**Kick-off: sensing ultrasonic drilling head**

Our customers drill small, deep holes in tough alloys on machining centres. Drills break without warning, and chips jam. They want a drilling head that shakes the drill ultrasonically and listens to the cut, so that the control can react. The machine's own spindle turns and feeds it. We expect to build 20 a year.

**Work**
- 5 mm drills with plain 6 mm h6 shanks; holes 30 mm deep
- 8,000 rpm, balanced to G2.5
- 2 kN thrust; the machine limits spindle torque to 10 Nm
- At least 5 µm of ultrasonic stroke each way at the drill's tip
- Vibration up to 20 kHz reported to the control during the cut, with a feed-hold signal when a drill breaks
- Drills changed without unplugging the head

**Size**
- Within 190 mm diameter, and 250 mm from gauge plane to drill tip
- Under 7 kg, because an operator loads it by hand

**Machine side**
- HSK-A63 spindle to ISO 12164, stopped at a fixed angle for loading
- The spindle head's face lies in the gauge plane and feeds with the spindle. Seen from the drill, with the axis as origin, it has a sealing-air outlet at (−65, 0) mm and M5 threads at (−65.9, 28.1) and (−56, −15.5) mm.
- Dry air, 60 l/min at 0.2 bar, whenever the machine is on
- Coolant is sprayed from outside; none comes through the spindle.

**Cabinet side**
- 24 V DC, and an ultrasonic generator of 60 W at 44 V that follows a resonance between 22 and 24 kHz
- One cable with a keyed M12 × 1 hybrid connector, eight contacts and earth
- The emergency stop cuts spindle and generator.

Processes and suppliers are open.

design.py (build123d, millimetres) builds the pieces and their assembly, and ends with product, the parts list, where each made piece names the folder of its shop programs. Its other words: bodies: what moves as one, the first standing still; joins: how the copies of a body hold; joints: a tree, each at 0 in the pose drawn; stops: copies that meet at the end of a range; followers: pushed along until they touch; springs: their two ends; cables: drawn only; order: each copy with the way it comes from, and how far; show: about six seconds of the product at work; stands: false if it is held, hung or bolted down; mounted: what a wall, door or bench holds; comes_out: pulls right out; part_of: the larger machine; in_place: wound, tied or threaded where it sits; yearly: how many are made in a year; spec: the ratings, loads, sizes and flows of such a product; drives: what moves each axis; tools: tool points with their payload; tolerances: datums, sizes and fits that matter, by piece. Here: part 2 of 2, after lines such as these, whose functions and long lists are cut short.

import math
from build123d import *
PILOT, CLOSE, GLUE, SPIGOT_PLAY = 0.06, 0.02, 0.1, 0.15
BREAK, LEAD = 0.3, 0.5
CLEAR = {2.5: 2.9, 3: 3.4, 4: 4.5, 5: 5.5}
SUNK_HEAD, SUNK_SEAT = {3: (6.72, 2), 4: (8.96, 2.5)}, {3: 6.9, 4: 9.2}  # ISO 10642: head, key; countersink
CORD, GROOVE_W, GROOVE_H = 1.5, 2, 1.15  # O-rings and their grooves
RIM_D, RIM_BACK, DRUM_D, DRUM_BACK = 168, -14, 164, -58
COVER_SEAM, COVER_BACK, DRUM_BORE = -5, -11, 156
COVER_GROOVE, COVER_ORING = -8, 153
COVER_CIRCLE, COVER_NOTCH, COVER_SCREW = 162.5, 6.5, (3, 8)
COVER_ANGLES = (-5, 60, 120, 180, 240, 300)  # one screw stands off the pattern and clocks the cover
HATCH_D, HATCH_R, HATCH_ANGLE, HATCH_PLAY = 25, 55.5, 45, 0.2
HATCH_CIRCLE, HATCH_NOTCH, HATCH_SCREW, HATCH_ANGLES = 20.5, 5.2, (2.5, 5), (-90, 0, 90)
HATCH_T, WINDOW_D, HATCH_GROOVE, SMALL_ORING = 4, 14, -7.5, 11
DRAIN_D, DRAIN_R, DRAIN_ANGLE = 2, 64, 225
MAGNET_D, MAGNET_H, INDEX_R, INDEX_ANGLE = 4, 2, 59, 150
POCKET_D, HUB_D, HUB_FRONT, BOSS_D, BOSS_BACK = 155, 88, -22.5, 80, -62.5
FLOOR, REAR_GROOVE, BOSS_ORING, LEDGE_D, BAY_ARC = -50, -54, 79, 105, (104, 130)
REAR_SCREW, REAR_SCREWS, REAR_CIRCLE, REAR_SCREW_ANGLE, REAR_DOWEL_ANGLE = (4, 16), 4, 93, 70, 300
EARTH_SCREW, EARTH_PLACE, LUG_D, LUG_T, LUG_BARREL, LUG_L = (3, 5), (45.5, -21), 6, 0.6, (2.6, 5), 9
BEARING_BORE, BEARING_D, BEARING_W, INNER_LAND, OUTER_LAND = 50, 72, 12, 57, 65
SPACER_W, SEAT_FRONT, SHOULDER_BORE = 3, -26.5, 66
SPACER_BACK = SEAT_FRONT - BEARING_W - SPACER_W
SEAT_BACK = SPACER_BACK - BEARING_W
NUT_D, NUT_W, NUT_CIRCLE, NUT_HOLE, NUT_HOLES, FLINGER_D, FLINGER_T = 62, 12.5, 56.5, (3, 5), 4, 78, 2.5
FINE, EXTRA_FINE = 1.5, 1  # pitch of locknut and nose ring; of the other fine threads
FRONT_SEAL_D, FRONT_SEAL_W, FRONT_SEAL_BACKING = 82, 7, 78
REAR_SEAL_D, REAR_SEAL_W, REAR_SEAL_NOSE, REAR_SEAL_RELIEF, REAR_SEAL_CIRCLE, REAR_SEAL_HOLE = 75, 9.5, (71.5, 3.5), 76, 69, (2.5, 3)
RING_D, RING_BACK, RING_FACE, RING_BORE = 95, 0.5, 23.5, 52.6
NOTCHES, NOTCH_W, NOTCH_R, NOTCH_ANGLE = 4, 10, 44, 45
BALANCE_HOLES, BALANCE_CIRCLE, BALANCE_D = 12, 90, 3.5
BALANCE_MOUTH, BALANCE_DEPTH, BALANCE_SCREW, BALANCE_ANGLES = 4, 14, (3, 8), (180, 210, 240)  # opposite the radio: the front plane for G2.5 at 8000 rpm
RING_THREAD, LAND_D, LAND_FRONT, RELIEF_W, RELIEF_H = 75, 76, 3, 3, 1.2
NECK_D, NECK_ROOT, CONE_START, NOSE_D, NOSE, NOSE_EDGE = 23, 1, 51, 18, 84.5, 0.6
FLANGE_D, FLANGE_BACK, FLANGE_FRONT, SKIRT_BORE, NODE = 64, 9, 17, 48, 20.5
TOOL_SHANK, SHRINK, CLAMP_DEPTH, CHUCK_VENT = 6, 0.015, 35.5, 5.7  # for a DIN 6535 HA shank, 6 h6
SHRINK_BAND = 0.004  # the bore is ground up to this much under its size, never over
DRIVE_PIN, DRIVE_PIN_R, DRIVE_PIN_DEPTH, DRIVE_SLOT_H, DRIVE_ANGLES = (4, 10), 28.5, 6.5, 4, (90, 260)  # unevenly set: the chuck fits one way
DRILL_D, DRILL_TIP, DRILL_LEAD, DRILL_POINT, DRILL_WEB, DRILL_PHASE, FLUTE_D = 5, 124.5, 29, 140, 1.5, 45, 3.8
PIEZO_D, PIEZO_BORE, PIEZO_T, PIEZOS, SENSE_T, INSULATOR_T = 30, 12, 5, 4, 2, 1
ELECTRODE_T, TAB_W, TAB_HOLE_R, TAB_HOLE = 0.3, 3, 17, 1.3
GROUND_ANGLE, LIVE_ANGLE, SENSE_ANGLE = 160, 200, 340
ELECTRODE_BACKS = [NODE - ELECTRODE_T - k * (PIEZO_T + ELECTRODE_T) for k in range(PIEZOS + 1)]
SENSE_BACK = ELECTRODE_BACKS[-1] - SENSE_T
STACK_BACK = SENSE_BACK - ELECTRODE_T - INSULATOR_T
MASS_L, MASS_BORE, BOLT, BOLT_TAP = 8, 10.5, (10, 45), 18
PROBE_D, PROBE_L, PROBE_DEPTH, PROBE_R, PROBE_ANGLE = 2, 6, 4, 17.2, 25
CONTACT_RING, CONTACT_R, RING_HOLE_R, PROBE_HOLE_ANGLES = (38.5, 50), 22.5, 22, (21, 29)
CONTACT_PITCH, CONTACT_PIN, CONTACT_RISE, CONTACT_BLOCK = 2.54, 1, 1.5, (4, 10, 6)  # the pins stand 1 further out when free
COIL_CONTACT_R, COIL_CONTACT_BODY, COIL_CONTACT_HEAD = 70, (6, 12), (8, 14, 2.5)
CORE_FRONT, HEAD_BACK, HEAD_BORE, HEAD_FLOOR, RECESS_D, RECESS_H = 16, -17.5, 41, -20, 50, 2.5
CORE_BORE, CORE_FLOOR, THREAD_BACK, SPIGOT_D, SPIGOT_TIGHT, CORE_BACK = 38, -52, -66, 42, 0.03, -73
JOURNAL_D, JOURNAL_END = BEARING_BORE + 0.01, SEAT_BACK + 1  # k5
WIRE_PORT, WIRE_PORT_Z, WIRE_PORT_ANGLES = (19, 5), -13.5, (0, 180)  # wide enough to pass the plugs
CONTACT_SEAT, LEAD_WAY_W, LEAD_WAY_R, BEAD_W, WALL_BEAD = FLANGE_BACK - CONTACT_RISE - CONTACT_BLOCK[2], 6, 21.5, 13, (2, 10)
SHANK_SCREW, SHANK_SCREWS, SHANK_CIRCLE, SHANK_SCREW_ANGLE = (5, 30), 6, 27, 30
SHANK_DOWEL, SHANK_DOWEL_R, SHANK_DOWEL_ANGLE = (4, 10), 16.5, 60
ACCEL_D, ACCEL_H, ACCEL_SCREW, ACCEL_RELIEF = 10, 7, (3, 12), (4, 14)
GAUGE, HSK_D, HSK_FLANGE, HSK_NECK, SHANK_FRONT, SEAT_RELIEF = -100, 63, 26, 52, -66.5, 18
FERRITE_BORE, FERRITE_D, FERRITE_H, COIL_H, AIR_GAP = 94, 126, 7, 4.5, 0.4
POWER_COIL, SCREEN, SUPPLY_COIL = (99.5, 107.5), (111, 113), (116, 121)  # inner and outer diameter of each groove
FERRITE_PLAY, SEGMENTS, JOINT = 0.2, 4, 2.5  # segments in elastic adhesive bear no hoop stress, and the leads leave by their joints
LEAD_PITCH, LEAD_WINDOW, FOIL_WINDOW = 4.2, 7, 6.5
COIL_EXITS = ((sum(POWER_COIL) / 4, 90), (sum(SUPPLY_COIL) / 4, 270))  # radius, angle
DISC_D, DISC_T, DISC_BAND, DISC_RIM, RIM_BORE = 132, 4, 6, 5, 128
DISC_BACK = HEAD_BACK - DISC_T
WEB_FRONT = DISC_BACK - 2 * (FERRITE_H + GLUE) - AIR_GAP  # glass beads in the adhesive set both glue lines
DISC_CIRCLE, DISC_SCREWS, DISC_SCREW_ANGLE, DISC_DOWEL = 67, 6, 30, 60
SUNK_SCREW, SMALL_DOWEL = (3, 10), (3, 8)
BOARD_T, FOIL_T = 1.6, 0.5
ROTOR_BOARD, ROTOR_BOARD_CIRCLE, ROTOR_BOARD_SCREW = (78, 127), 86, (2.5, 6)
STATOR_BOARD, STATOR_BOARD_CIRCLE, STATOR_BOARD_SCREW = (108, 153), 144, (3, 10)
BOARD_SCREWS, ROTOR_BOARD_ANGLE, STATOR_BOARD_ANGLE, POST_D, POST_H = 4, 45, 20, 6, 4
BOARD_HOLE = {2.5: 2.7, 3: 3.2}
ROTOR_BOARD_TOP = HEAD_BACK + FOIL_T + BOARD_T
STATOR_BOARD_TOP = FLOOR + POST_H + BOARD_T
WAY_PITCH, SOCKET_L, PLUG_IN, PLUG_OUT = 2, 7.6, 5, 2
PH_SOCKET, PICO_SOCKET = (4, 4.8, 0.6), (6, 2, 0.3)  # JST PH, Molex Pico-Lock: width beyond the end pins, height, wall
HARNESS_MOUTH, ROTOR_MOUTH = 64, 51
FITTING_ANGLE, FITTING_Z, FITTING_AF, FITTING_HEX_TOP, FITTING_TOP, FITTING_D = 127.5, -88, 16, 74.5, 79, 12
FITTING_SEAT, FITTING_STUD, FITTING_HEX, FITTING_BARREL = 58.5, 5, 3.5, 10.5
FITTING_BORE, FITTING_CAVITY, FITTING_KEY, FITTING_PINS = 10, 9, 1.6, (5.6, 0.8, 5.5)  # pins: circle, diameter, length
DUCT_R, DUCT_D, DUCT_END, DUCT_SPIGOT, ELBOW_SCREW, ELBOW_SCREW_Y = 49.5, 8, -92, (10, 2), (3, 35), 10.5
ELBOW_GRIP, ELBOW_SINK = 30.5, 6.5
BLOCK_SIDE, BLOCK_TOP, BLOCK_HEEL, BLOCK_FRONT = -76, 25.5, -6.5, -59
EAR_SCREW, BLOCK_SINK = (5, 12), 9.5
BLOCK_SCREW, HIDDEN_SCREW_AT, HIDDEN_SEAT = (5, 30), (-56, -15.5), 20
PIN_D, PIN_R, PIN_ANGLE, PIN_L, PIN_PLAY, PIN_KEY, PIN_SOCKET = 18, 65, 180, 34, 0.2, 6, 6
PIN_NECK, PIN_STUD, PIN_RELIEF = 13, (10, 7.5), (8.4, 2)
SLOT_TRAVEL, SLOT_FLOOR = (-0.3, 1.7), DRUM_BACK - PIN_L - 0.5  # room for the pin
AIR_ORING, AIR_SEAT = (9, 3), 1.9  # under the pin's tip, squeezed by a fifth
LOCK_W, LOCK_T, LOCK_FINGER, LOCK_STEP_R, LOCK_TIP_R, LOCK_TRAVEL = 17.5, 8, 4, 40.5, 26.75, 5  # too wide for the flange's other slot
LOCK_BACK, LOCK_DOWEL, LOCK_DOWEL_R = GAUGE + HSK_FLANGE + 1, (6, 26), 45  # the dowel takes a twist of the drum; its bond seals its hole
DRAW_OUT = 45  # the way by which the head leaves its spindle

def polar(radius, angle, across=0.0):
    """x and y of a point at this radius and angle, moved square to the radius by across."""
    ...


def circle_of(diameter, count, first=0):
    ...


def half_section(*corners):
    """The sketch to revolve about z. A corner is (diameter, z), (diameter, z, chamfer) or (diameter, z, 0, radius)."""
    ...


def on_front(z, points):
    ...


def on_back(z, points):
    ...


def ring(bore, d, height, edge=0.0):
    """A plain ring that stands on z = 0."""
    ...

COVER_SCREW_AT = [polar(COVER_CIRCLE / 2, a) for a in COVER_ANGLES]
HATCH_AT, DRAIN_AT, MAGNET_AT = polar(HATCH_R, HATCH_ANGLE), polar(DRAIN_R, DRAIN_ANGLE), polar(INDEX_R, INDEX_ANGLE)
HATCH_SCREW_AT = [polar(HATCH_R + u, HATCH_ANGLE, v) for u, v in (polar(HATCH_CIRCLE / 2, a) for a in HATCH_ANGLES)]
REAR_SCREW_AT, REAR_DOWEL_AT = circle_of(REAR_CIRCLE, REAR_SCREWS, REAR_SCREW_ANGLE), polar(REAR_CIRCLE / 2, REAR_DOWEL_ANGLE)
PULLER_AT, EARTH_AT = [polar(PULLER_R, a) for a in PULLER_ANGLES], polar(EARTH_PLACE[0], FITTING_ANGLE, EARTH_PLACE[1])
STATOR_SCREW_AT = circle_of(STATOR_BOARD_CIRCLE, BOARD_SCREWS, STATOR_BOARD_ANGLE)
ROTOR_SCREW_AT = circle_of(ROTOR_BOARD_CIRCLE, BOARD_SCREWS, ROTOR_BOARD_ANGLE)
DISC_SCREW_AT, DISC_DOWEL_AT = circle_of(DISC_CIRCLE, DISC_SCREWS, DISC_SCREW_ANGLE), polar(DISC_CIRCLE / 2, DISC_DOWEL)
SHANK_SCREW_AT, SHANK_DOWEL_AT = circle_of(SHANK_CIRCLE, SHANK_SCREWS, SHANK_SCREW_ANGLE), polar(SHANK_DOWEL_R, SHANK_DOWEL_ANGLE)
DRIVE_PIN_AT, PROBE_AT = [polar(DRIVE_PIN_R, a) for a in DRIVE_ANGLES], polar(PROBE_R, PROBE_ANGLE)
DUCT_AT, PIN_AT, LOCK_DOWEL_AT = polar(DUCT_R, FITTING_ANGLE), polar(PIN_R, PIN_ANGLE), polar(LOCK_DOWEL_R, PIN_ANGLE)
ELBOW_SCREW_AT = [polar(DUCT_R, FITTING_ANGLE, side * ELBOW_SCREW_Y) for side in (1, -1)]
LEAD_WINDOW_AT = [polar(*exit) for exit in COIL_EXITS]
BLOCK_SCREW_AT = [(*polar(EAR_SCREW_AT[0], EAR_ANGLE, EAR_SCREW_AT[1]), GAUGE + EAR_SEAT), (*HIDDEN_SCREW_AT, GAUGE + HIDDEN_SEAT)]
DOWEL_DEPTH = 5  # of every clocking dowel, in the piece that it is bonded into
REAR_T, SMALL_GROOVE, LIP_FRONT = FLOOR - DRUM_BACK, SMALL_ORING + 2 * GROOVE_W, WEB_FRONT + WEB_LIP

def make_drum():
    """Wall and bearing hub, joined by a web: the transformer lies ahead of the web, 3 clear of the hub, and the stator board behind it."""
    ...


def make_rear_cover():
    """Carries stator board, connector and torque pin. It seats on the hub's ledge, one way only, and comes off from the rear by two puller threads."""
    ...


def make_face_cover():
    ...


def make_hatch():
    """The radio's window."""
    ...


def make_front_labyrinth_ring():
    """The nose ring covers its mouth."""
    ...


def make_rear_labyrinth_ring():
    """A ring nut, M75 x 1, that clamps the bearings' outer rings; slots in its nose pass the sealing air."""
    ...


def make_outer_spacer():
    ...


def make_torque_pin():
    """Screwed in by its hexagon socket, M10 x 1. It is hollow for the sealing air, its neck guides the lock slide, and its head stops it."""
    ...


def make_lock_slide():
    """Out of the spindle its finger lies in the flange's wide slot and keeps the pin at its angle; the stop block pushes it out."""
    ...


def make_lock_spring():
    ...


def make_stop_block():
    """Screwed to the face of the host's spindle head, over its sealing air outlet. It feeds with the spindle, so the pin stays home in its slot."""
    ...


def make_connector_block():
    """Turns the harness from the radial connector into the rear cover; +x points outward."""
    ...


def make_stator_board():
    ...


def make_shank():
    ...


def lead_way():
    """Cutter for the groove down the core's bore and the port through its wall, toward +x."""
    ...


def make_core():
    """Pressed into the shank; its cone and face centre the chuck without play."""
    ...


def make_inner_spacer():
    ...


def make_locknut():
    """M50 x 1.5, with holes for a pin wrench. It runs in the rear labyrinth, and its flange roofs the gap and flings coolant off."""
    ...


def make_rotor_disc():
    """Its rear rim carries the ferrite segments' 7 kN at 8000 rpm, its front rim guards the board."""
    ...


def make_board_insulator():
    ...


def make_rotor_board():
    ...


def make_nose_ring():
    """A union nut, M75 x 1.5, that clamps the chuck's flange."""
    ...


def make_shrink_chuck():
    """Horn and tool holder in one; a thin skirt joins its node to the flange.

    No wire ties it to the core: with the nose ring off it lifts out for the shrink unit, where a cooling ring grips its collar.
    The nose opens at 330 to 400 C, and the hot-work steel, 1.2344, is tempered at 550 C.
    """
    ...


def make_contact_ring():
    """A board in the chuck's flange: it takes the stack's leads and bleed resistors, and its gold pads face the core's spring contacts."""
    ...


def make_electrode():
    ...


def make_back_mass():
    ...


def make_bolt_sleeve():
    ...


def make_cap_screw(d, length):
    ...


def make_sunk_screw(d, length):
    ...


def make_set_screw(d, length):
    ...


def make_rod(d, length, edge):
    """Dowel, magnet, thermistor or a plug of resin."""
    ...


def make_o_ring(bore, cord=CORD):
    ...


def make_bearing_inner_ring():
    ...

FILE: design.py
def make_bearing_outer_ring():
    band, inset = INNER_LAND + 0.4, 1
    with BuildPart() as race:
        revolve(half_section((BEARING_D, 0, 0.6), (BEARING_D, BEARING_W, 0.6), (OUTER_LAND, BEARING_W), (OUTER_LAND, BEARING_W - inset),
                             (band, BEARING_W - inset), (band, inset), (OUTER_LAND, inset), (OUTER_LAND, 0)), Axis.Z)
    return race.part


def make_ferrite_segment():
    """A shorted turn in the middle groove keeps each channel's flux out of the other."""
    with BuildPart() as ferrite:
        add(ring(FERRITE_BORE, FERRITE_D, FERRITE_H, LEAD))
        with Locations((0, 0, FERRITE_H - COIL_H)):
            for coil in (POWER_COIL, SCREEN, SUPPLY_COIL):
                add(ring(*coil, COIL_H), mode=Mode.SUBTRACT)
        with Locations((JOINT / 2, JOINT / 2, 0)):
            Box(FERRITE_D, FERRITE_D, FERRITE_H, align=Align.MIN, mode=Mode.INTERSECT)
    return ferrite.part


def make_coil(bore, d):
    return ring(bore + 2 * GLUE, d - 2 * GLUE, COIL_H - BREAK, BREAK)


def spring_pins(z, length, ways):
    with BuildPart() as pins:
        with on_front(z, [(0, way * CONTACT_PITCH) for way in ways]):
            Cylinder(CONTACT_PIN / 2, length, align=(Align.CENTER, Align.CENTER, Align.MIN))
    return pins.part


def make_spring_contacts(*ways):
    """For the core's pockets; it stands on z = 0, with its pins pressed in as fitted."""
    width, length, height = CONTACT_BLOCK
    with BuildPart() as block:
        with BuildSketch():
            SlotOverall(length, width, rotation=90)
        extrude(amount=height)
        add(spring_pins(height, CONTACT_RISE, ways))
    return block.part


def make_coil_contacts():
    """Its head rests on the web at z = 0, and its pins are pressed in by the stator board."""
    (width, length), (head_w, head_l, head_h), reach = COIL_CONTACT_BODY, COIL_CONTACT_HEAD, LIP_FRONT - STATOR_BOARD_TOP
    with BuildPart() as block:
        with BuildSketch():
            SlotOverall(head_l, head_w, rotation=90)
        extrude(amount=head_h)
        with BuildSketch():
            SlotOverall(length, width, rotation=90)
        extrude(amount=CONTACT_RISE - reach)
        add(spring_pins(-reach, CONTACT_RISE, (-1, 1)))
    return block.part


def make_lead_potting(down_the_bore=False):
    """Fills a lead way and runs on over the board to the plug, no higher than the disc's rim."""
    with BuildPart() as potting:
        add(lead_way())
        add(ring(HEAD_BORE, LAND_D - PILOT, CORE_FRONT - HEAD_FLOOR).moved(Pos(0, 0, HEAD_FLOOR)), mode=Mode.INTERSECT)
        with Locations((LEAD_WAY_R, 0, ROTOR_BOARD_TOP)):
            Box(ROTOR_MOUTH - PLUG_OUT - LEAD_WAY_R, BEAD_W, HEAD_BACK + DISC_RIM - ROTOR_BOARD_TOP, align=(Align.MIN, Align.CENTER, Align.MIN))
        if down_the_bore:  # a bead over the accelerometer's lead
            inside, port = CORE_BORE - 2 * WALL_BEAD[0], WIRE_PORT_Z + WIRE_PORT[1] / 2
            bead = half_section((inside, CORE_FLOOR), (CORE_BORE, CORE_FLOOR), (CORE_BORE, HEAD_FLOOR), (HEAD_BORE, HEAD_FLOOR), (HEAD_BORE, port), (inside, port))
            revolve(bead.rotate(Axis.Z, -WALL_BEAD[1] / 2), Axis.Z, WALL_BEAD[1])
    return potting.part


def make_earth_lug():
    barrel, length = LUG_BARREL
    with BuildPart() as lug:
        with BuildSketch():
            Circle(LUG_D / 2)
            Rectangle(barrel, LUG_L - length / 2, align=(Align.CENTER, Align.MIN))
            Circle(BOARD_HOLE[EARTH_SCREW[0]] / 2, mode=Mode.SUBTRACT)
        extrude(amount=LUG_T)
        with BuildSketch(Plane.XZ.offset(-LUG_L)):
            with Locations((0, barrel / 2)):
                RectangleRounded(barrel, barrel, 1)
        extrude(amount=length)
    return lug.part


def hexagon(height):
    """Across the connector's flats, with its top corners turned off."""
    corners = FITTING_AF / math.cos(math.radians(30)) + 0.2
    with BuildPart() as part:
        with BuildSketch():
            RegularPolygon(FITTING_AF / 2, 6, major_radius=False)
        extrude(amount=height)
        revolve(half_section((0, 0), (corners, 0), (corners, height - 0.7), (FITTING_AF - 0.2, height), (0, height)), Axis.Z, mode=Mode.INTERSECT)
    return part.part


def make_connector():
    """M12 panel plug with a coding key, eight pins and a longer earth pin; z = 0 is its seat."""
    top, (circle, pin, length) = FITTING_HEX + FITTING_BARREL, FITTING_PINS
    floor = top - FITTING_CAVITY
    with BuildPart() as plug:
        add(hexagon(FITTING_HEX))
        revolve(half_section((0, top), (FITTING_D, top, BREAK), (FITTING_D, -FITTING_STUD, LEAD), (0, -FITTING_STUD)), Axis.Z)
        with BuildSketch(Plane.XY.offset(floor)):
            Circle(FITTING_BORE / 2)
            with Locations((FITTING_BORE / 2, 0)):
                Circle(FITTING_KEY / 2, mode=Mode.SUBTRACT)
        extrude(amount=FITTING_CAVITY, mode=Mode.SUBTRACT)
        with Locations((0, 0, -FITTING_STUD)):  # room for the solder cups
            Hole(DUCT_D / 2 + 0.5, FITTING_STUD + 3)
        with on_front(floor, circle_of(circle, 8)):
            Cylinder(pin / 2, length, align=(Align.CENTER, Align.CENTER, Align.MIN))
        with on_front(floor, [(0, 0)]):
            Cylinder(pin, length + 1, align=(Align.CENTER, Align.CENTER, Align.MIN))
    return plug.part


def make_dust_cap():
    """Screws onto the connector while no cable is on it; z = 0 is its mouth."""
    mouth = FITTING_SEAT + FITTING_HEX
    with BuildPart() as cap:
        add(hexagon(FITTING_HEX_TOP - mouth))
        revolve(half_section((0, FITTING_TOP - mouth), (FITTING_D, FITTING_TOP - mouth, BREAK), (FITTING_D, 0), (0, 0)), Axis.Z)
        with on_back(0, [(0, 0)]):
            Hole(FITTING_D / 2, FITTING_BARREL + LEAD)
    return cap.part


def make_socket(ways, series):
    """Side-entry socket: it stands on z = 0, and its mouth at x = 0 faces -x."""
    margin, height, wall = series
    width = (ways - 1) * WAY_PITCH + margin
    with BuildPart() as socket:
        Box(SOCKET_L, width, height, align=(Align.MIN, Align.CENTER, Align.MIN))
        with Locations((0, 0, height / 2)):
            Box(PLUG_IN, width - 2 * wall, height - 2 * wall, align=(Align.MIN, Align.CENTER, Align.CENTER), mode=Mode.SUBTRACT)
            Box(PLUG_IN, 1, height, align=(Align.MIN, Align.CENTER, Align.MIN), mode=Mode.SUBTRACT)  # keyway
    return socket.part


def make_plug(ways, series):
    margin, height, wall = series
    width = (ways - 1) * WAY_PITCH + margin
    with BuildPart() as plug:
        with Locations((0, 0, height / 2)):
            Box(PLUG_OUT, width, height - wall, align=(Align.MAX, Align.CENTER, Align.CENTER))
            Box(PLUG_IN, width - 2 * wall + PILOT, height - 2 * wall + PILOT, align=(Align.MIN, Align.CENTER, Align.CENTER))
            Box(PLUG_IN, 0.8, height / 2, align=(Align.MIN, Align.CENTER, Align.MIN))  # key
    return plug.part


def make_twist_drill():
    point, start = DRILL_D / 2 / math.tan(math.radians(DRILL_POINT / 2)), NOSE + 3
    length = DRILL_TIP - start
    with BuildPart() as drill:
        revolve(half_section((0, DRILL_TIP), (DRILL_D, DRILL_TIP - point), (DRILL_D, NOSE + 0.8), (TOOL_SHANK, NOSE + 0.3),
                             (TOOL_SHANK, NOSE - CLAMP_DEPTH, LEAD), (0, NOSE - CLAMP_DEPTH)), Axis.Z)
        with BuildSketch(Plane.XY.offset(start), mode=Mode.PRIVATE) as flutes:
            with PolarLocations((DRILL_WEB + FLUTE_D) / 2, 2, DRILL_PHASE):
                Circle(FLUTE_D / 2)
        for flute in flutes.sketch.faces():
            add(Solid.extrude_linear_with_rotation(flute, (0, 0, start), (0, 0, length + 1), 360 * (length + 1) / DRILL_LEAD), mode=Mode.SUBTRACT)
    return drill.part


# ---------------------------------------------------------------- Places

AXIS_HEIGHT = RIM_D / 2
HEAD = Location((0, 0, AXIS_HEIGHT), (90, 0, 0))
FRONT, REAR = [0, -1, 0], [0, 1, 0]
HARNESS_SOCKET = Rot(0, 0, FITTING_ANGLE) * Pos(HARNESS_MOUTH, 0, STATOR_BOARD_TOP)
COIL_CONTACTS = [Rot(0, 0, angle) * Pos(COIL_CONTACT_R, 0, LIP_FRONT) for _, angle in COIL_EXITS]
SENSOR_PORT, STACK_PORT = WIRE_PORT_ANGLES
SENSOR_SOCKET, STACK_SOCKET = (Rot(0, 0, angle) * Pos(ROTOR_MOUTH, 0, ROTOR_BOARD_TOP) for angle in WIRE_PORT_ANGLES)
FITTING = Rot(0, 0, FITTING_ANGLE) * Pos(FITTING_SEAT, 0, FITTING_Z) * Rot(0, 90, 0)


def at(z=0.0, point=(0, 0), turn=0.0):
    return HEAD * Pos(*point, z) * Rot(0, 0, turn)


def reversed_at(z, point=(0, 0)):
    return at(z, point) * Rot(0, 180, 0)


def world(x, y, z):
    return [round(x, 3), round(-z, 3), round(AXIS_HEIGHT + y, 3)]


def outward(angle, sense=1):
    x, y = polar(sense, angle)
    return [round(x, 5), 0, round(y, 5)]


if __name__ == "__main__":
    inner_ring, outer_ring, ferrite = make_bearing_inner_ring(), make_bearing_outer_ring(), make_ferrite_segment()
    power_coil, supply_coil, electrode = make_coil(*POWER_COIL), make_coil(*SUPPLY_COIL), make_electrode()
    sunk_screw, dowel, small_o_ring = make_sunk_screw(*SUNK_SCREW), make_rod(*SHANK_DOWEL, 0.4), make_o_ring(SMALL_ORING)
    sink, coil_seat = {d: (SUNK_SEAT[d] - head) / 2 for d, (head, _) in SUNK_HEAD.items()}, GLUE + FERRITE_H - COIL_H
    cover_o_ring, screen, quarters = make_o_ring(COVER_ORING), make_coil(*SCREEN), [Rot(0, 0, 360 * k / SEGMENTS) for k in range(SEGMENTS)]
    assembly = Compound(children=[
        at() * make_drum(),  # Drum-1
        at() * make_face_cover(),  # Face cover-1
        at() * make_rear_cover(),  # Rear cover-1
        *[at(z) * cover_o_ring for z in (COVER_GROOVE, REAR_GROOVE)],  # Cover O-ring
        at(REAR_GROOVE) * make_o_ring(BOSS_ORING),  # Boss O-ring-1
        *[at(-COVER_SCREW[0], p) * make_cap_screw(*COVER_SCREW) for p in COVER_SCREW_AT],  # Cover screw
        at(0, HATCH_AT, HATCH_ANGLE) * make_hatch(),  # Hatch-1
        at(HATCH_GROOVE, HATCH_AT) * small_o_ring,  # Small O-ring-1
        *[at(-HATCH_SCREW[0], p) * make_cap_screw(*HATCH_SCREW) for p in HATCH_SCREW_AT],  # Hatch screw
        at(COVER_BACK, MAGNET_AT) * make_rod(MAGNET_D, MAGNET_H, 0.2),  # Index magnet-1
        at(-FRONT_SEAL_W) * make_front_labyrinth_ring(),  # Front labyrinth ring-1
        at(SEAT_BACK - REAR_SEAL_W) * make_rear_labyrinth_ring(),  # Rear labyrinth ring-1
        *[at(z) * outer_ring for z in (SEAT_BACK, SPACER_BACK + SPACER_W)],  # Bearing outer ring
        *[at(z) * inner_ring for z in (SEAT_BACK, SPACER_BACK + SPACER_W)],  # Bearing inner ring
        at(SPACER_BACK) * make_outer_spacer(),  # Outer spacer-1
        at(SPACER_BACK) * make_inner_spacer(),  # Inner spacer-1
        at(FLOOR + DOWEL_DEPTH - SHANK_DOWEL[1], REAR_DOWEL_AT) * dowel,  # Rear cover dowel-1
        *[place * turn * ferrite for place in (at(WEB_FRONT + GLUE), reversed_at(DISC_BACK - GLUE)) for turn in quarters],  # Ferrite segment
        at(WEB_FRONT + coil_seat) * power_coil,  # Stator power coil-1
        at(WEB_FRONT + coil_seat) * supply_coil,  # Stator supply coil-1
        at(WEB_FRONT + coil_seat) * screen,  # Screen ring-1
        *[HEAD * place * make_coil_contacts() for place in COIL_CONTACTS],  # Coil contacts
        *[at(FLOOR, p) * ring(BOARD_HOLE[3], POST_D, POST_H) for p in STATOR_SCREW_AT],  # Board spacer
        at(FLOOR + POST_H) * make_stator_board(),  # Stator board-1
        *[at(STATOR_BOARD_TOP, p) * make_cap_screw(*STATOR_BOARD_SCREW) for p in STATOR_SCREW_AT],  # Stator board screw
        *[reversed_at(DRUM_BACK + sink[REAR_SCREW[0]], p) * make_sunk_screw(*REAR_SCREW) for p in REAR_SCREW_AT],  # Rear cover screw
        at(FLOOR, EARTH_AT, FITTING_ANGLE) * make_earth_lug(),  # Earth lug-1
        at(FLOOR + LUG_T, EARTH_AT) * make_cap_screw(*EARTH_SCREW),  # Earth screw-1
        HEAD * HARNESS_SOCKET * make_socket(8, PH_SOCKET),  # Harness socket-1
        HEAD * HARNESS_SOCKET * make_plug(8, PH_SOCKET),  # Harness plug-1
        at(turn=FITTING_ANGLE) * make_connector_block(),  # Connector block-1
        at(DRUM_BACK - GROOVE_H / 2, DUCT_AT) * small_o_ring,  # Small O-ring-2
        at(DRUM_BACK + DUCT_SPIGOT[1], DUCT_AT) * ring(DUCT_D, DUCT_SPIGOT[0] + PILOT, REAR_T - DUCT_SPIGOT[1], BREAK),  # Duct bush-1
        *[reversed_at(DRUM_BACK - ELBOW_GRIP, p) * make_cap_screw(*ELBOW_SCREW) for p in ELBOW_SCREW_AT],  # Connector block screw
        HEAD * FITTING * make_connector(),  # Connector-1
        HEAD * FITTING * Pos(0, 0, FITTING_HEX) * make_dust_cap(),  # Dust cap-1
        at(DRUM_BACK, PIN_AT) * make_torque_pin(),  # Torque pin-1
        at(LOCK_BACK, PIN_AT) * make_lock_slide(),  # Lock slide-1
        at(LOCK_BACK + LOCK_T, PIN_AT) * make_lock_spring(),  # Lock spring-1
        reversed_at(FLOOR - LEAD, LOCK_DOWEL_AT) * make_rod(*LOCK_DOWEL, 0.6),  # Lock dowel-1
        at() * make_stop_block(),  # Stop block-1
        at((SLOT_FLOOR - AIR_SEAT + DRUM_BACK - PIN_L) / 2, PIN_AT) * make_o_ring(*AIR_ORING),  # Air O-ring-1
        at(BLOCK_SCREW_AT[0][2], BLOCK_SCREW_AT[0][:2]) * make_cap_screw(*EAR_SCREW),  # Ear screw-1
        at(BLOCK_SCREW_AT[1][2], BLOCK_SCREW_AT[1][:2]) * make_cap_screw(*BLOCK_SCREW),  # Stop block screw-1
        at() * make_shank(),  # Shank-1
        at() * make_core(),  # Core-1
        at(CORE_BACK + DOWEL_DEPTH - SHANK_DOWEL[1], SHANK_DOWEL_AT) * dowel,  # Shank dowel-1
        *[at(CORE_FLOOR, p) * make_cap_screw(*SHANK_SCREW) for p in SHANK_SCREW_AT],  # Shank screw
        at(SEAT_BACK - NUT_W) * make_locknut(),  # Locknut-1
        at(CORE_FLOOR) * ring(CLEAR[ACCEL_SCREW[0]], ACCEL_D, ACCEL_H, BREAK),  # Accelerometer-1
        at(CORE_FLOOR + ACCEL_H) * make_cap_screw(*ACCEL_SCREW),  # Accelerometer screw-1
        at() * make_rotor_disc(),  # Rotor disc-1
        reversed_at(HEAD_BACK + DOWEL_DEPTH, DISC_DOWEL_AT) * make_rod(*SMALL_DOWEL, BREAK),  # Small dowel-1
        *[reversed_at(DISC_BACK + sink[3], p) * sunk_screw for p in DISC_SCREW_AT],  # Disc screw
        reversed_at(DISC_BACK - coil_seat) * power_coil,  # Rotor power coil-1
        reversed_at(DISC_BACK - coil_seat) * supply_coil,  # Rotor supply coil-1
        reversed_at(DISC_BACK - coil_seat) * screen,  # Screen ring-2
        *[at(DISC_BACK, p) * make_rod(LEAD_WINDOW, DISC_T, BREAK) for p in LEAD_WINDOW_AT],  # Coil lead potting
        at(HEAD_BACK) * make_board_insulator(),  # Board insulator-1
        at(HEAD_BACK + FOIL_T) * make_rotor_board(),  # Rotor board-1
        *[at(ROTOR_BOARD_TOP, p) * make_cap_screw(*ROTOR_BOARD_SCREW) for p in ROTOR_SCREW_AT],  # Rotor board screw
        HEAD * STACK_SOCKET * make_socket(2, PICO_SOCKET),  # Stack socket-1
        HEAD * STACK_SOCKET * make_plug(2, PICO_SOCKET),  # Stack plug-1
        HEAD * SENSOR_SOCKET * make_socket(6, PICO_SOCKET),  # Sensor socket-1
        HEAD * SENSOR_SOCKET * make_plug(6, PICO_SOCKET),  # Sensor plug-1
        at(turn=STACK_PORT) * Pos(CONTACT_R, 0, CONTACT_SEAT) * make_spring_contacts(-1, 1),  # Stack contacts-1
        at(turn=SENSOR_PORT) * Pos(CONTACT_R, 0, CONTACT_SEAT) * make_spring_contacts(-1, 0, 1),  # Sensor contacts-1
        at(turn=STACK_PORT) * make_lead_potting(),  # Stack lead potting-1
        at(turn=SENSOR_PORT) * make_lead_potting(down_the_bore=True),  # Sensor lead potting-1
        *[at(FLANGE_BACK - DRIVE_PIN_DEPTH, p) * make_rod(*DRIVE_PIN, 0.4) for p in DRIVE_PIN_AT],  # Drive pin
        at() * make_shrink_chuck(),  # Shrink chuck-1
        reversed_at(FLANGE_BACK + BOARD_T) * make_contact_ring(),  # Contact ring-1
        *[at(z, turn=LIVE_ANGLE if k % 2 else GROUND_ANGLE) * electrode for k, z in enumerate(ELECTRODE_BACKS)],  # Electrode
        at(SENSE_BACK - ELECTRODE_T, turn=SENSE_ANGLE) * electrode,  # Electrode-6
        *[at(z - PIEZO_T) * ring(PIEZO_BORE, PIEZO_D, PIEZO_T) for z in ELECTRODE_BACKS[:-1]],  # Piezo ring
        at(SENSE_BACK) * ring(PIEZO_BORE, PIEZO_D, SENSE_T),  # Sensing disc-1
        at(STACK_BACK) * ring(PIEZO_BORE, PIEZO_D, INSULATOR_T),  # Insulating disc-1
        reversed_at(NODE) * make_bolt_sleeve(),  # Bolt sleeve-1
        at(STACK_BACK - MASS_L) * make_back_mass(),  # Back mass-1
        reversed_at(STACK_BACK - MASS_L) * make_cap_screw(*BOLT),  # Stack bolt-1
        reversed_at(NODE + PROBE_DEPTH, PROBE_AT) * make_rod(PROBE_D, PROBE_L, BREAK),  # Thermistor-1
        at(turn=NOTCH_ANGLE) * make_nose_ring(),  # Nose ring-1
        *[at(RING_FACE - BALANCE_DEPTH + BALANCE_SCREW[1] + 1, polar(BALANCE_CIRCLE / 2, a)) * make_set_screw(*BALANCE_SCREW) for a in BALANCE_ANGLES],  # Balancing screw
        at() * make_twist_drill(),  # Twist drill-1
    ])


# ---------------------------------------------------------------- Leads

WAYS = {"front": (0, 0, 1), "back": (0, 0, -1), "out": (1, 0, 0), "in": (-1, 0, 0), "left": (0, 1, 0), "right": (0, -1, 0)}


def lead(d, colour, body, angle, *stations):
    """A cable through stations (radius, across, z, way), in the head's frame turned to this angle."""
    through = []
    for radius, across, z, way in stations:
        u, v, w = WAYS.get(way, way)
        x, y = polar(u, angle, v)
        through.append([body, world(*polar(radius, angle, across), z), [round(x, 4), -w, round(y, 4)]])
    return {"d": d, "finish": f"{colour} plastic", "through": through}


def harness_lead(colour, across, bend=7):
    z = STATOR_BOARD_TOP + PH_SOCKET[1] / 2
    return lead(2.2, colour, "housing", FITTING_ANGLE,
                (FITTING_SEAT + 3, across, FITTING_Z, "in"), (DUCT_R + bend, across, FITTING_Z, "in"), (DUCT_R, across, FITTING_Z + bend, "front"),
                (DUCT_R, across, z - bend, "front"), (DUCT_R + bend, across, z, "out"), (HARNESS_MOUTH - PLUG_OUT, across, z, "out"))


def earth_lead(bend=5):
    radius, top, (u, v) = DUCT_R - 2.1, FLOOR + 3, EARTH_PLACE
    return lead(1.5, "green", "housing", FITTING_ANGLE,
                (FITTING_SEAT + 3, 0, FITTING_Z - 2.1, "in"), (DUCT_R + bend + 2, 0, FITTING_Z - 2.1, "in"), (radius, 0, FITTING_Z + bend + 2, "front"),
                (radius, 0, top - bend, "front"), (radius - 0.5, -bend, top, "right"), (u, v + LUG_L, FLOOR + LUG_BARREL[0] / 2, "right"))


def stator_coil_lead(radius, angle, side):
    """Along a joint of the ferrite, under the coils, into the head of the spring contacts."""
    across, z = side * JOINT / 4, WEB_FRONT + GLUE + FERRITE_H - COIL_H - 0.5
    return lead(1, "#b5651d", "housing", angle, (radius, across, z, "out"), (FERRITE_D / 2, across, z, "out"), (COIL_CONTACT_R - COIL_CONTACT_HEAD[0] / 2, across, z, "out"))

def rotor_coil_lead(radius, angle, side):
    """Through a joint of the ferrite and a window of the disc, into the board."""
    across = side * JOINT / 4
    return lead(1, "#b5651d", "rotor", angle, (radius, across, DISC_BACK - GLUE - FERRITE_H + COIL_H, "front"), (radius, across, DISC_BACK, "front"),
                (radius, side * LEAD_PITCH / 2, HEAD_BACK + FOIL_T, "front"))


def core_lead(d, colour, port, lane, *first):
    """From inside the core, through a port, to a plug on the rotor board."""
    z, bend = ROTOR_BOARD_TOP + PICO_SOCKET[1] / 2, 4
    first = first or ((CONTACT_R, lane, CONTACT_SEAT, "back"), (CONTACT_R, lane, z + bend, "back"))
    return lead(d, colour, "rotor", port, *first, (first[-1][0] + bend, lane, z, "out"), (ROTOR_MOUTH - PLUG_OUT, lane, z, "out"))


def accelerometer_lead(lane=-1, bend=4):
    wall, z = CORE_BORE / 2 - 0.8, CORE_FLOOR + 1
    return core_lead(1.2, "blue", SENSOR_PORT, lane, (ACCEL_D / 2, lane, z, "out"), (wall - bend, lane, z, "out"), (wall, lane, z + bend, "front"),
                     (wall, lane, ROTOR_BOARD_TOP + PICO_SOCKET[1] / 2 - bend, "front"))


def tab_lead(colour, angle, z):
    """From the tab at z, forward through the others of its polarity, and in a loop into the contact ring."""
    bend, turn = (RING_HOLE_R - TAB_HOLE_R) / 2, ELECTRODE_BACKS[1] + 1
    return lead(0.8, colour, "rotor", angle, (TAB_HOLE_R, 0, z, "front"), (TAB_HOLE_R, 0, turn, "front"), (TAB_HOLE_R + bend, 0, turn + bend, "out"),
                (RING_HOLE_R, 0, turn, "back"), (RING_HOLE_R, 0, FLANGE_BACK + BOARD_T, "back"))


def probe_lead(angle):
    return lead(0.5, "yellow", "rotor", 0, (*PROBE_AT, NODE + PROBE_DEPTH - PROBE_L, "back"), (*polar(RING_HOLE_R, angle), FLANGE_BACK + BOARD_T, "back"))


# ---------------------------------------------------------------- Product

def made(name, material, finish, **more):
    return {name: {"folder": name.lower().replace(" ", "_"), "material": material, "finish": finish, **more}}


def bought(name, what, material=None, finish=None, grams=None, **more):
    given = {"material": material, "finish": finish, "grams": grams, **more}
    return {name: {"bought": what, **{key: value for key, value in given.items() if value is not None}}}


def cap_screw(name, screw):
    return bought(name, "ISO4762 M{}x{}".format(*screw), finish="stainless steel")


def thread(male, d, pitch, start, end):
    return {"male": male, "d": d, "pitch": pitch, "from": list(start), "to": list(end)}


def copies(name, count, first=1):
    return [f"{name}-{k}" for k in range(first, first + count)]


def put(names, way=None, travel=0):
    names = [names] if isinstance(names, str) else names
    return {"put": names, "from": way, "travel": travel} if way else {"put": names}


BEARING = "angular contact ball bearing 71910, 50 x 72 x 12, sealed, greased, matched pair"
STACK = ["Electrode-1", *[name for k in range(1, PIEZOS + 1) for name in (f"Piezo ring-{k}", f"Electrode-{k + 1}")], "Sensing disc-1", "Electrode-6", "Insulating disc-1"]
STATOR_COILS, ROTOR_COILS = ([f"{side} power coil-1", f"Screen ring-{k}", f"{side} supply coil-1"] for k, side in ((1, "Stator"), (2, "Rotor")))
STATOR_FERRITE, ROTOR_FERRITE = copies("Ferrite segment", SEGMENTS), copies("Ferrite segment", SEGMENTS, SEGMENTS + 1)
CORE_CONTACTS, POTTING = ["Sensor contacts-1", "Stack contacts-1"], ["Sensor lead potting-1", "Stack lead potting-1"]
COIL_POTTING = copies("Coil lead potting", len(COIL_EXITS))
BLOCK = ["Stop block-1", "Ear screw-1", "Stop block screw-1"]
LOCKED = [(["Stack bolt-1"], "Shrink chuck-1"), (["Locknut-1", "Accelerometer screw-1", *copies("Disc screw", DISC_SCREWS)], "Core-1"), (copies("Shank screw", SHANK_SCREWS), "Shank-1"),
          (copies("Rotor board screw", BOARD_SCREWS), "Rotor disc-1"), (copies("Balancing screw", len(BALANCE_ANGLES)), "Nose ring-1"),
          (["Rear labyrinth ring-1"], "Drum-1"), (["Torque pin-1"], "Rear cover-1")]

product = {
    "name": "Sensing ultrasonic drilling head",
    "yearly": 20,
    "part_of": "machining centre with an HSK-A63 spindle, whose whole spindle head feeds",
    "pieces": {
        **made("Drum", "aluminium 6061-T6", "#d3d6e2 anodised aluminium", threads=[thread(False, REAR_SEAL_D, EXTRA_FINE, (0, 0, BOSS_BACK), (0, 0, SEAT_BACK - RELIEF_W))]),
        **made("Face cover", "aluminium 6061-T6", "#d3d6e2 anodised aluminium"),
        **made("Rear cover", "aluminium 6061-T6", "#d3d6e2 anodised aluminium", threads=[thread(False, PIN_STUD[0], EXTRA_FINE, (*PIN_AT, DRUM_BACK), (*PIN_AT, FLOOR))]),
        **made("Hatch", "acetal (POM)", "white plastic"),
        **made("Front labyrinth ring", "stainless steel 303", "stainless steel"),
        **made("Rear labyrinth ring", "stainless steel 303", "stainless steel", threads=[thread(True, REAR_SEAL_D, EXTRA_FINE, (0, 0, 0), (0, 0, REAR_SEAL_W - REAR_SEAL_NOSE[1]))]),
        **made("Outer spacer", "bearing steel 100Cr6", "steel"),
        **made("Inner spacer", "bearing steel 100Cr6", "steel"),
        **made("Torque pin", "stainless steel 303", "stainless steel", threads=[thread(True, PIN_STUD[0], EXTRA_FINE, (0, 0, PIN_RELIEF[1]), (0, 0, PIN_STUD[1]))]),
        **made("Lock slide", "aluminium 7075-T6", "#8b949b anodised aluminium"),
        **made("Lock spring", "stainless steel 304", "stainless steel"),
        **made("Stop block", "aluminium 7075-T6", "#8b949b anodised aluminium"),
        **made("Connector block", "aluminium 6061-T6", "aluminium"),
        **made("Stator board", "FR4", "green plastic"),
        **made("Shank", "case-hardening steel 16MnCr5", "steel"),
        **made("Core", "alloy steel 42CrMo4", "steel", threads=[thread(True, RING_THREAD, FINE, (0, 0, LAND_FRONT + RELIEF_W), (0, 0, CORE_FRONT)),
                                                                thread(True, BEARING_BORE, FINE, (0, 0, JOURNAL_END - RELIEF_W), (0, 0, THREAD_BACK))]),
        **made("Locknut", "alloy steel 42CrMo4", "blackened steel", threads=[thread(False, BEARING_BORE, FINE, (0, 0, 0), (0, 0, NUT_W))]),
        **made("Rotor disc", "aluminium 7075-T6", "aluminium"),
        **made("Board insulator", "PC", "clear"),
        **made("Rotor board", "FR4", "green plastic"),
        **made("Nose ring", "alloy steel 42CrMo4", "#96969a steel", threads=[thread(False, RING_THREAD, FINE, (0, 0, LAND_FRONT + 1.5), (0, 0, FLANGE_FRONT - RELIEF_W))]),
        **made("Shrink chuck", "tool steel H13", "#c3ced4 steel"),
        **made("Contact ring", "FR4", "green plastic"),
        **made("Electrode", "phosphor bronze", "bronze"),
        **made("Back mass", "alloy steel 42CrMo4", "blackened steel"),
        **made("Bolt sleeve", "PTFE", "white plastic"),
        **bought("Bearing outer ring", BEARING, "bearing steel 100Cr6", "steel", 85),
        **bought("Bearing inner ring", BEARING, "bearing steel 100Cr6", "steel", 47),
        **bought("Piezo ring", "piezoceramic ring PZT-8, 30 x 12 x 5, silvered, 15 W", "ceramic", "#c9c2a8 plastic", 22.6),
        **bought("Sensing disc", "piezoceramic sensor ring PZT-8, 30 x 12 x 2, silvered", "ceramic", "#c9c2a8 plastic", 9),
        **bought("Insulating disc", "alumina washer 30 x 12 x 1", "ceramic", "white plastic", 2.3),
        **bought("Ferrite segment", "rotary transformer core segment, ferrite N87, a quarter of 126 x 94 x 7, ground, three grooves", "ferrite", "dark grey plastic", 31.5),
        **bought("Stator power coil", "litz coil, 16 turns, 70 V 1.8 A, 23 kHz", "copper", "copper", 24),
        **bought("Rotor power coil", "litz coil, 40 turns, 144 V 0.5 A, 23 kHz", "copper", "copper", 24),
        **bought("Stator supply coil", "litz coil, 10 turns, 24 V 0.3 A, 100 kHz", "copper", "copper", 16),
        **bought("Rotor supply coil", "litz coil, 4 turns, 7 V 0.3 A, 100 kHz", "copper", "copper", 16),
        **bought("Screen ring", "closed ring of copper strip 4.2 x 0.8", "copper", "copper", 10),
        **bought("Accelerometer", "MEMS accelerometer, ring type, 500 g, 24 kHz, 3.3 V", "stainless steel 304", "stainless steel", 4),
        **bought("Thermistor", "NTC thermistor probe 10k, 2 x 6", "epoxy", "black plastic", 0.1),
        **bought("Index magnet", f"MAGNET {MAGNET_D}x{MAGNET_H}"),
        **bought("Connector", "M12 hybrid panel plug, keyed, 8 pins and earth, 50 V 6 A, IP67, with sealing ring", "stainless steel 303", "stainless steel", 14,
                 threads=[thread(True, FITTING_D, EXTRA_FINE, (0, 0, 0), (0, 0, -FITTING_STUD)),
                          thread(True, FITTING_D, EXTRA_FINE, (0, 0, FITTING_HEX), (0, 0, FITTING_HEX + FITTING_BARREL))]),
        **bought("Dust cap", "screw cap for M12 plugs, with seal", "stainless steel 303", "stainless steel", 16,
                 threads=[thread(False, FITTING_D, EXTRA_FINE, (0, 0, 0), (0, 0, FITTING_BARREL + LEAD))]),
        **bought("Earth lug", "ring terminal M3, 1 mm2, toothed", "copper", "tin", 0.4),
        **bought("Harness socket", "JST S8B-PH-K socket, 2 A", "PA6", "white plastic", 0.6),
        **bought("Harness plug", "JST PHR-8 plug, keyed, 2 A", "PA6", "white plastic", 0.4),
        **bought("Coil contacts", "spring-pin connector, 2 gilt pins at 5.08, solder cups, 3 A", "PA6", "black plastic", 1),
        **bought("Stack contacts", "spring-pin connector, 2 gilt pins at 5.08, solder cups, 250 V 2 A", "PA6", "black plastic", 0.4),
        **bought("Sensor contacts", "spring-pin connector, 3 gilt pins at 2.54, solder cups", "PA6", "black plastic", 0.4),
        **bought("Stack socket", "Molex Pico-Lock 2.0 socket, 2 ways, 250 V", "PA6", "black plastic", 0.2),
        **bought("Stack plug", "Molex Pico-Lock 2.0 plug, 2 ways, keyed, 250 V", "PA6", "black plastic", 0.1),
        **bought("Sensor socket", "Molex Pico-Lock 2.0 socket, 6 ways", "PA6", "black plastic", 0.3),
        **bought("Sensor plug", "Molex Pico-Lock 2.0 plug, 6 ways, keyed", "PA6", "black plastic", 0.2),
        **bought("Stack lead potting", "thixotropic epoxy potting compound", "epoxy", "black plastic", 3),
        **bought("Sensor lead potting", "thixotropic epoxy potting compound", "epoxy", "black plastic", 3.3),
        **bought("Coil lead potting", "thixotropic epoxy potting compound", "epoxy", "black plastic", 0.2),
        **bought("Duct bush", "silicone cable bush 10 x 8 x 6", "silicone", "white plastic", 0.2),
        **bought("Board spacer", "brass spacer 6 x 3.2 x 4", "brass", "brass", 0.7),
        **bought("Twist drill", "solid carbide twist drill 5 x 75.5, shank 6 h6, TiAlN", "tungsten carbide", "#2b2b2d paint", 22),
        **bought("Cover O-ring", f"ORING {COVER_ORING}x{CORD}", "rubber FKM"),
        **bought("Boss O-ring", f"ORING {BOSS_ORING}x{CORD}", "rubber FKM"),
        **bought("Small O-ring", f"ORING {SMALL_ORING}x{CORD}", "rubber FKM"),
        **bought("Air O-ring", "ORING {}x{}".format(*AIR_ORING), "rubber FKM"),
        **cap_screw("Cover screw", COVER_SCREW),
        **cap_screw("Hatch screw", HATCH_SCREW),
        **cap_screw("Stator board screw", STATOR_BOARD_SCREW),
        **cap_screw("Rotor board screw", ROTOR_BOARD_SCREW),
        **cap_screw("Connector block screw", ELBOW_SCREW),
        **cap_screw("Earth screw", EARTH_SCREW),
        **cap_screw("Accelerometer screw", ACCEL_SCREW),
        **bought("Shank screw", "ISO4762 M{}x{}".format(*SHANK_SCREW), finish="blackened steel"),
        **bought("Stack bolt", "ISO4762 M{}x{}".format(*BOLT), finish="blackened steel"),
        **bought("Ear screw", "ISO4762 M{}x{}".format(*EAR_SCREW), finish="stainless steel", hosted=True),
        **bought("Stop block screw", "ISO4762 M{}x{}".format(*BLOCK_SCREW), finish="stainless steel", hosted=True),
        **bought("Rear cover screw", "ISO10642 M{}x{}".format(*REAR_SCREW), finish="stainless steel"),
        **bought("Disc screw", "ISO10642 M{}x{}".format(*SUNK_SCREW)),
        **bought("Balancing screw", "ISO4026 M{}x{}".format(*BALANCE_SCREW), finish="blackened steel"),
        **bought("Small dowel", "ISO2338 {}x{}".format(*SMALL_DOWEL)),
        **bought("Shank dowel", "ISO2338 {}x{}".format(*SHANK_DOWEL)),
        **bought("Rear cover dowel", "ISO2338 {}x{}".format(*SHANK_DOWEL)),
        **bought("Lock dowel", "ISO2338 {}x{}".format(*LOCK_DOWEL)),
        **bought("Drive pin", "ISO2338 {}x{}".format(*DRIVE_PIN)),
    },
    "bodies": {
        "spindle head": [*BLOCK, "Air O-ring-1"],
        "housing": ["Drum-1", "Face cover-1", "Rear cover-1", *copies("Cover O-ring", 2), "Boss O-ring-1", *copies("Cover screw", len(COVER_ANGLES)), "Hatch-1", *copies("Small O-ring", 2),
                    *copies("Hatch screw", len(HATCH_ANGLES)), "Index magnet-1", "Front labyrinth ring-1", "Rear labyrinth ring-1", *copies("Bearing outer ring", 2), "Outer spacer-1",
                    *STATOR_FERRITE, *STATOR_COILS, *copies("Coil contacts", 2), *copies("Board spacer", BOARD_SCREWS), "Stator board-1", *copies("Stator board screw", BOARD_SCREWS),
                    "Rear cover dowel-1", *copies("Rear cover screw", REAR_SCREWS), "Earth lug-1", "Earth screw-1", "Harness socket-1", "Harness plug-1",
                    "Connector block-1", *copies("Connector block screw", 2), "Connector-1", "Dust cap-1", "Duct bush-1", "Torque pin-1", "Lock dowel-1", "Lock spring-1"],
        "lock": ["Lock slide-1"],
        "rotor": ["Shank-1", "Core-1", "Shank dowel-1", *copies("Shank screw", SHANK_SCREWS), "Locknut-1", "Inner spacer-1", *copies("Bearing inner ring", 2),
                  "Accelerometer-1", "Accelerometer screw-1", "Rotor disc-1", "Small dowel-1", *copies("Disc screw", DISC_SCREWS), *ROTOR_FERRITE, *ROTOR_COILS, *COIL_POTTING,
                  "Board insulator-1", "Rotor board-1", *copies("Rotor board screw", BOARD_SCREWS), "Stack socket-1", "Stack plug-1", "Sensor socket-1", "Sensor plug-1", *CORE_CONTACTS, *POTTING,
                  *copies("Drive pin", 2), "Shrink chuck-1", "Contact ring-1", *STACK, "Bolt sleeve-1", "Back mass-1", "Stack bolt-1", "Thermistor-1",
                  "Nose ring-1", *copies("Balancing screw", len(BALANCE_ANGLES)), "Twist drill-1"],
    },
    "joins": [
        ["Bearing inner ring-1", "Core-1", "press"], ["Bearing inner ring-2", "Core-1", "press"], ["Shank-1", "Core-1", "press"], ["Duct bush-1", "Rear cover-1", "press"],
        ["Twist drill-1", "Shrink chuck-1", "press"],  # shrunk in with the nose heated
        # Retaining compound
        ["Front labyrinth ring-1", "Face cover-1", "glue"], ["Rear cover dowel-1", "Drum-1", "glue"], ["Lock dowel-1", "Rear cover-1", "glue"],
        *[[pin, "Core-1", "glue"] for pin in ("Small dowel-1", "Shank dowel-1", *copies("Drive pin", 2))],
        # Thread locker
        *[[screw, into, "glue"] for screws, into in LOCKED for screw in screws],
        # Adhesive
        *[[part, "Drum-1", "glue"] for part in (*STATOR_FERRITE, *copies("Coil contacts", 2))], *[[part, "Rotor disc-1", "glue"] for part in (*ROTOR_FERRITE, *COIL_POTTING)],
        *[[coil, segment, "glue"] for coils, segments in ((STATOR_COILS, STATOR_FERRITE), (ROTOR_COILS, ROTOR_FERRITE)) for coil in coils for segment in segments],
        *[[part, "Core-1", "glue"] for part in (*CORE_CONTACTS, *POTTING)], *[[part, "Shrink chuck-1", "glue"] for part in ("Contact ring-1", "Thermistor-1")],
        ["Index magnet-1", "Face cover-1", "glue"], ["Air O-ring-1", "Stop block-1", "glue"],
        *[[f"{name} socket-1", f"{board} board-1", "solder"] for name, board in (("Harness", "Stator"), ("Stack", "Rotor"), ("Sensor", "Rotor"))],
        # The plugs latch in their sockets
        *[[f"{name} plug-1", f"{name} socket-1", "press"] for name in ("Harness", "Stack", "Sensor")],
    ],
    # The stack's stroke of some microns at 23 kHz is strain in the chuck, and no joint
    "joints": [
        # The host feeds spindle, stop block and head as one, so the pin stays home whatever the stroke.
        # It slides only when the head is changed, with the spindle stopped at its loading angle and the drawbar open.
        {"name": "change", "type": "slide", "on": "spindle head", "moves": "housing", "at": world(*PIN_AT, BLOCK_FRONT), "axis": FRONT, "range": [0, DRAW_OUT], "comes_out": True},
        {"name": "lock", "type": "slide", "on": "housing", "moves": "lock", "at": world(*PIN_AT, LOCK_BACK), "axis": REAR, "range": [0, LOCK_TRAVEL]},
        {"name": "spindle", "type": "hinge", "on": "housing", "moves": "rotor", "at": world(0, 0, SPACER_BACK + SPACER_W / 2), "axis": FRONT},
    ],
    "followers": [{"joint": "lock", "between": ["Lock slide-1", "Stop block-1"], "toward": 1}],
    "stops": [{"joint": "lock", "at": LOCK_TRAVEL, "between": ["Lock slide-1", "Torque pin-1"]}],
    "springs": [{"copy": "Lock spring-1", "from": ["housing", world(*PIN_AT, DRUM_BACK)], "to": ["lock", world(*PIN_AT, LOCK_BACK + LOCK_T)]}],
    "drives": [],  # sold without a motor: the host's spindle turns the shank 1:1, and its spindle head feeds
    "tools": [{"on": "Twist drill-1", "at": world(0, 0, DRILL_TIP), "payload_kg": 0.1}],
    # Rails, all from the cabinet through the M12 plug:
    #   24 V, 0.75 A fused: stator board; its converter gives 3.3 V, 0.5 A for controller, radio and RS-485
    #   generator, 44 V, 1.8 A at 23 kHz, isolated, T2A fused (IEC 60127): series capacitors, stator power coil, air gap, rotor power coil (144 V, 0.5 A), piezo stack
    #   bridge DRV8871, 24 V, 0.3 A at 100 kHz: stator supply coil, air gap, rotor supply coil (7 V, 0.3 A), rectifier, 3.3 V on the rotor board
    #   earth: the plug's leading pin, green to its own screw on the rear cover; the cover's screws bond the drum in bare threads, and the host's spindle the rotor
    # Cables:
    #   harness: red is 24 V and ground, orange the generator's pair, grey RS-485, the stop chain's enable and the feed hold
    #   stator coils: each pair of leads to spring contacts in the web, which meet pads on the stator board as the rear cover seats
    #   rotor coils: their leads are potted in the disc's windows and soldered into the board
    #   piezo stack: red and black, soldered through every tab of their polarity, to the contact ring and its bleed resistors; from the spring contacts to the stack plug
    #   sensing disc: white by the contact ring to a 1 uF shunt and its amplifier; thermistor: yellow pair by the contact ring to an analogue input
    #   accelerometer: blue, three cores, to the buffer; the three sensors share one plug
    #   the core's leads are potted from end to end; the short loops in the chuck are tacked to its skirt with silicone
    #   index: the Hall switch on the rotor board passes the cover's magnet
    # The host's emergency stop cuts its spindle and the generator, and drops the enable line.
    "cables": [
        *[harness_lead(colour, across) for colour, across in (("red", 2.4), ("orange", 0), ("grey", -2.4))], earth_lead(),
        *[stator_coil_lead(*exit, side) for exit in COIL_EXITS for side in (1, -1)],
        *[rotor_coil_lead(*exit, side) for exit in COIL_EXITS for side in (1, -1)],
        tab_lead("black", GROUND_ANGLE, ELECTRODE_BACKS[-1]), tab_lead("red", LIVE_ANGLE, ELECTRODE_BACKS[-2]), tab_lead("white", SENSE_ANGLE, SENSE_BACK - ELECTRODE_T),
        lead(0.8, "black", "rotor", GROUND_ANGLE, *[(TAB_HOLE_R, 0, z, "front") for z in (ELECTRODE_BACKS[1] + 1, ELECTRODE_BACKS[0])]),
        *[probe_lead(angle) for angle in PROBE_HOLE_ANGLES],
        core_lead(1, "black", STACK_PORT, -1), core_lead(1, "red", STACK_PORT, 1),
        core_lead(0.8, "white", SENSOR_PORT, -2.2), *[core_lead(0.8, "yellow", SENSOR_PORT, lane) for lane in (0.5, 2)], accelerometer_lead(),
    ],
    "order": [
        {"group": "vibrator", "steps": [
            put("Shrink chuck-1"), put("Thermistor-1", REAR, 20), put(STACK[0], REAR, 20), put("Bolt sleeve-1", REAR, 20),
            *[put(name, REAR, 40) for name in STACK[1:]], put("Back mass-1", REAR, 20), put("Stack bolt-1", REAR, 60), put("Contact ring-1", REAR, 45)]},
        {"group": "rotor electronics", "steps": [
            put("Rotor board-1"), put(["Stack socket-1", "Sensor socket-1"], FRONT, 10)]},
        {"group": "rotor unit", "steps": [
            put("Rotor disc-1"), put(ROTOR_FERRITE, REAR, 15), put(ROTOR_COILS, REAR, 15), {"put": COIL_POTTING, "in_place": "poured"},
            put("Board insulator-1", FRONT, 15), put("@rotor electronics", FRONT, 15), put(copies("Rotor board screw", BOARD_SCREWS), FRONT, 15)]},
        # The open core is wired on the bench: the plugs go out through its ports, and the leads are laid and potted
        {"group": "spindle", "steps": [
            put("Core-1"), put(copies("Drive pin", 2), FRONT, 15), put(["Small dowel-1", "Shank dowel-1"], REAR, 60),
            put("@rotor unit", REAR, 65), put(copies("Disc screw", DISC_SCREWS), REAR, 60), put("Accelerometer-1", FRONT, 80), put("Accelerometer screw-1", FRONT, 80),
            *[{"put": [name], "path": [outward(angle, -ROTOR_MOUTH), [0, -45, 0]]} for name, angle in zip(("Sensor plug-1", "Stack plug-1"), WIRE_PORT_ANGLES)],
            put(CORE_CONTACTS, FRONT, 20), {"put": POTTING, "in_place": "poured"}]},
        {"group": "stator electronics", "steps": [
            put("Stator board-1"), put("Harness socket-1", FRONT, 10)]},
        {"group": "connector", "steps": [
            put("Connector block-1"), put("Connector-1", outward(FITTING_ANGLE), 15), put("Dust cap-1", outward(FITTING_ANGLE), 15), put("Small O-ring-2", FRONT, 10)]},
        {"group": "hatch", "steps": [put("Hatch-1"), put("Small O-ring-1", REAR, 10)]},
        {"group": "cover", "steps": [
            put("Face cover-1"), put("Front labyrinth ring-1", FRONT, 15), put("@hatch", FRONT, 15), put(copies("Hatch screw", 3), FRONT, 15),
            put("Index magnet-1", REAR, 10), put("Cover O-ring-1", REAR, 10)]},
        {"group": "stop pin", "steps": [put("Torque pin-1"), put("Lock slide-1", FRONT, 35), put("Lock spring-1", FRONT, 25)]},
        {"group": "rear unit", "steps": [
            put("Rear cover-1"), put("Duct bush-1", FRONT, 10), put("Lock dowel-1", REAR, 15), put("@stop pin", REAR, 35),
            put("@connector", REAR, 15), put(copies("Connector block screw", 2), REAR, 50), put(["Cover O-ring-2", "Boss O-ring-1"], FRONT, 10),
            put("Earth lug-1", FRONT, 10), put("Earth screw-1", FRONT, 15),
            put(copies("Board spacer", BOARD_SCREWS), FRONT, 10), put("@stator electronics", FRONT, 20), put(copies("Stator board screw", BOARD_SCREWS), FRONT, 20),
            {"put": ["Harness plug-1"], "path": [outward(FITTING_ANGLE, -6), [0, -20, 0]]}]},
        {"group": "head", "steps": [
            put("Drum-1"), put("Rear cover dowel-1", REAR, 20),
            put(STATOR_FERRITE, FRONT, 40), put(STATOR_COILS, FRONT, 40), put(copies("Coil contacts", 2), FRONT, 45),
            put(["Bearing outer ring-2", "Bearing inner ring-2"], REAR, 45), put(["Outer spacer-1", "Inner spacer-1"], REAR, 30),
            put(["Bearing outer ring-1", "Bearing inner ring-1"], REAR, 30), put("Rear labyrinth ring-1", REAR, 15),
            put("@spindle", FRONT, 80), put("Locknut-1", REAR, 50), put("Shank-1", REAR, 40), put(copies("Shank screw", SHANK_SCREWS), FRONT, 100),
            put("@rear unit", REAR, 110), put(copies("Rear cover screw", REAR_SCREWS), REAR, 90),
            put("@cover", FRONT, 40), put(copies("Cover screw", len(COVER_ANGLES)), FRONT, 20),
            put("@vibrator", FRONT, 50), put("Nose ring-1", FRONT, 90),
            put("Twist drill-1", FRONT, 40), put(copies("Balancing screw", len(BALANCE_ANGLES)), FRONT, 20)]},
        put("Stop block-1"), put(["Ear screw-1", "Stop block screw-1"], FRONT, 55), put("Air O-ring-1", FRONT, 45), put("@head", FRONT, 80),
    ],
    "show": [{"move": {"change": DRAW_OUT}, "seconds": 1}, {"move": {"change": 0}, "seconds": 1},
             {"move": {"spindle": 180}, "seconds": 1}, {"move": {"spindle": 1620}, "seconds": 2.5, "steady": True}, {"move": {"spindle": 1800}, "seconds": 1}],
    "tolerances": {"Shrink chuck": {"features": [{"at": [0, 0, NOSE - CLAMP_DEPTH / 2], "size": [-SHRINK_BAND, 0]}]}},
    "stands": False,
    "mounted": BLOCK,
    "spec": {"grams": 6000,
             "volts": 24, "watts": 60,  # the electronics' supply; the generator's output
             "mates": [["Connector-1", "M12x1"]],
             "flows": [{"of": "air", "bar": 0.2, "in": world(*PIN_AT, GAUGE + 1), "out": world(*DRAIN_AT, -1), "bore": DRAIN_D}],
             "loads": [{"on": "Twist drill-1", "newtons": 2000, "way": REAR, "at": world(0, 0, DRILL_TIP)}]},
}
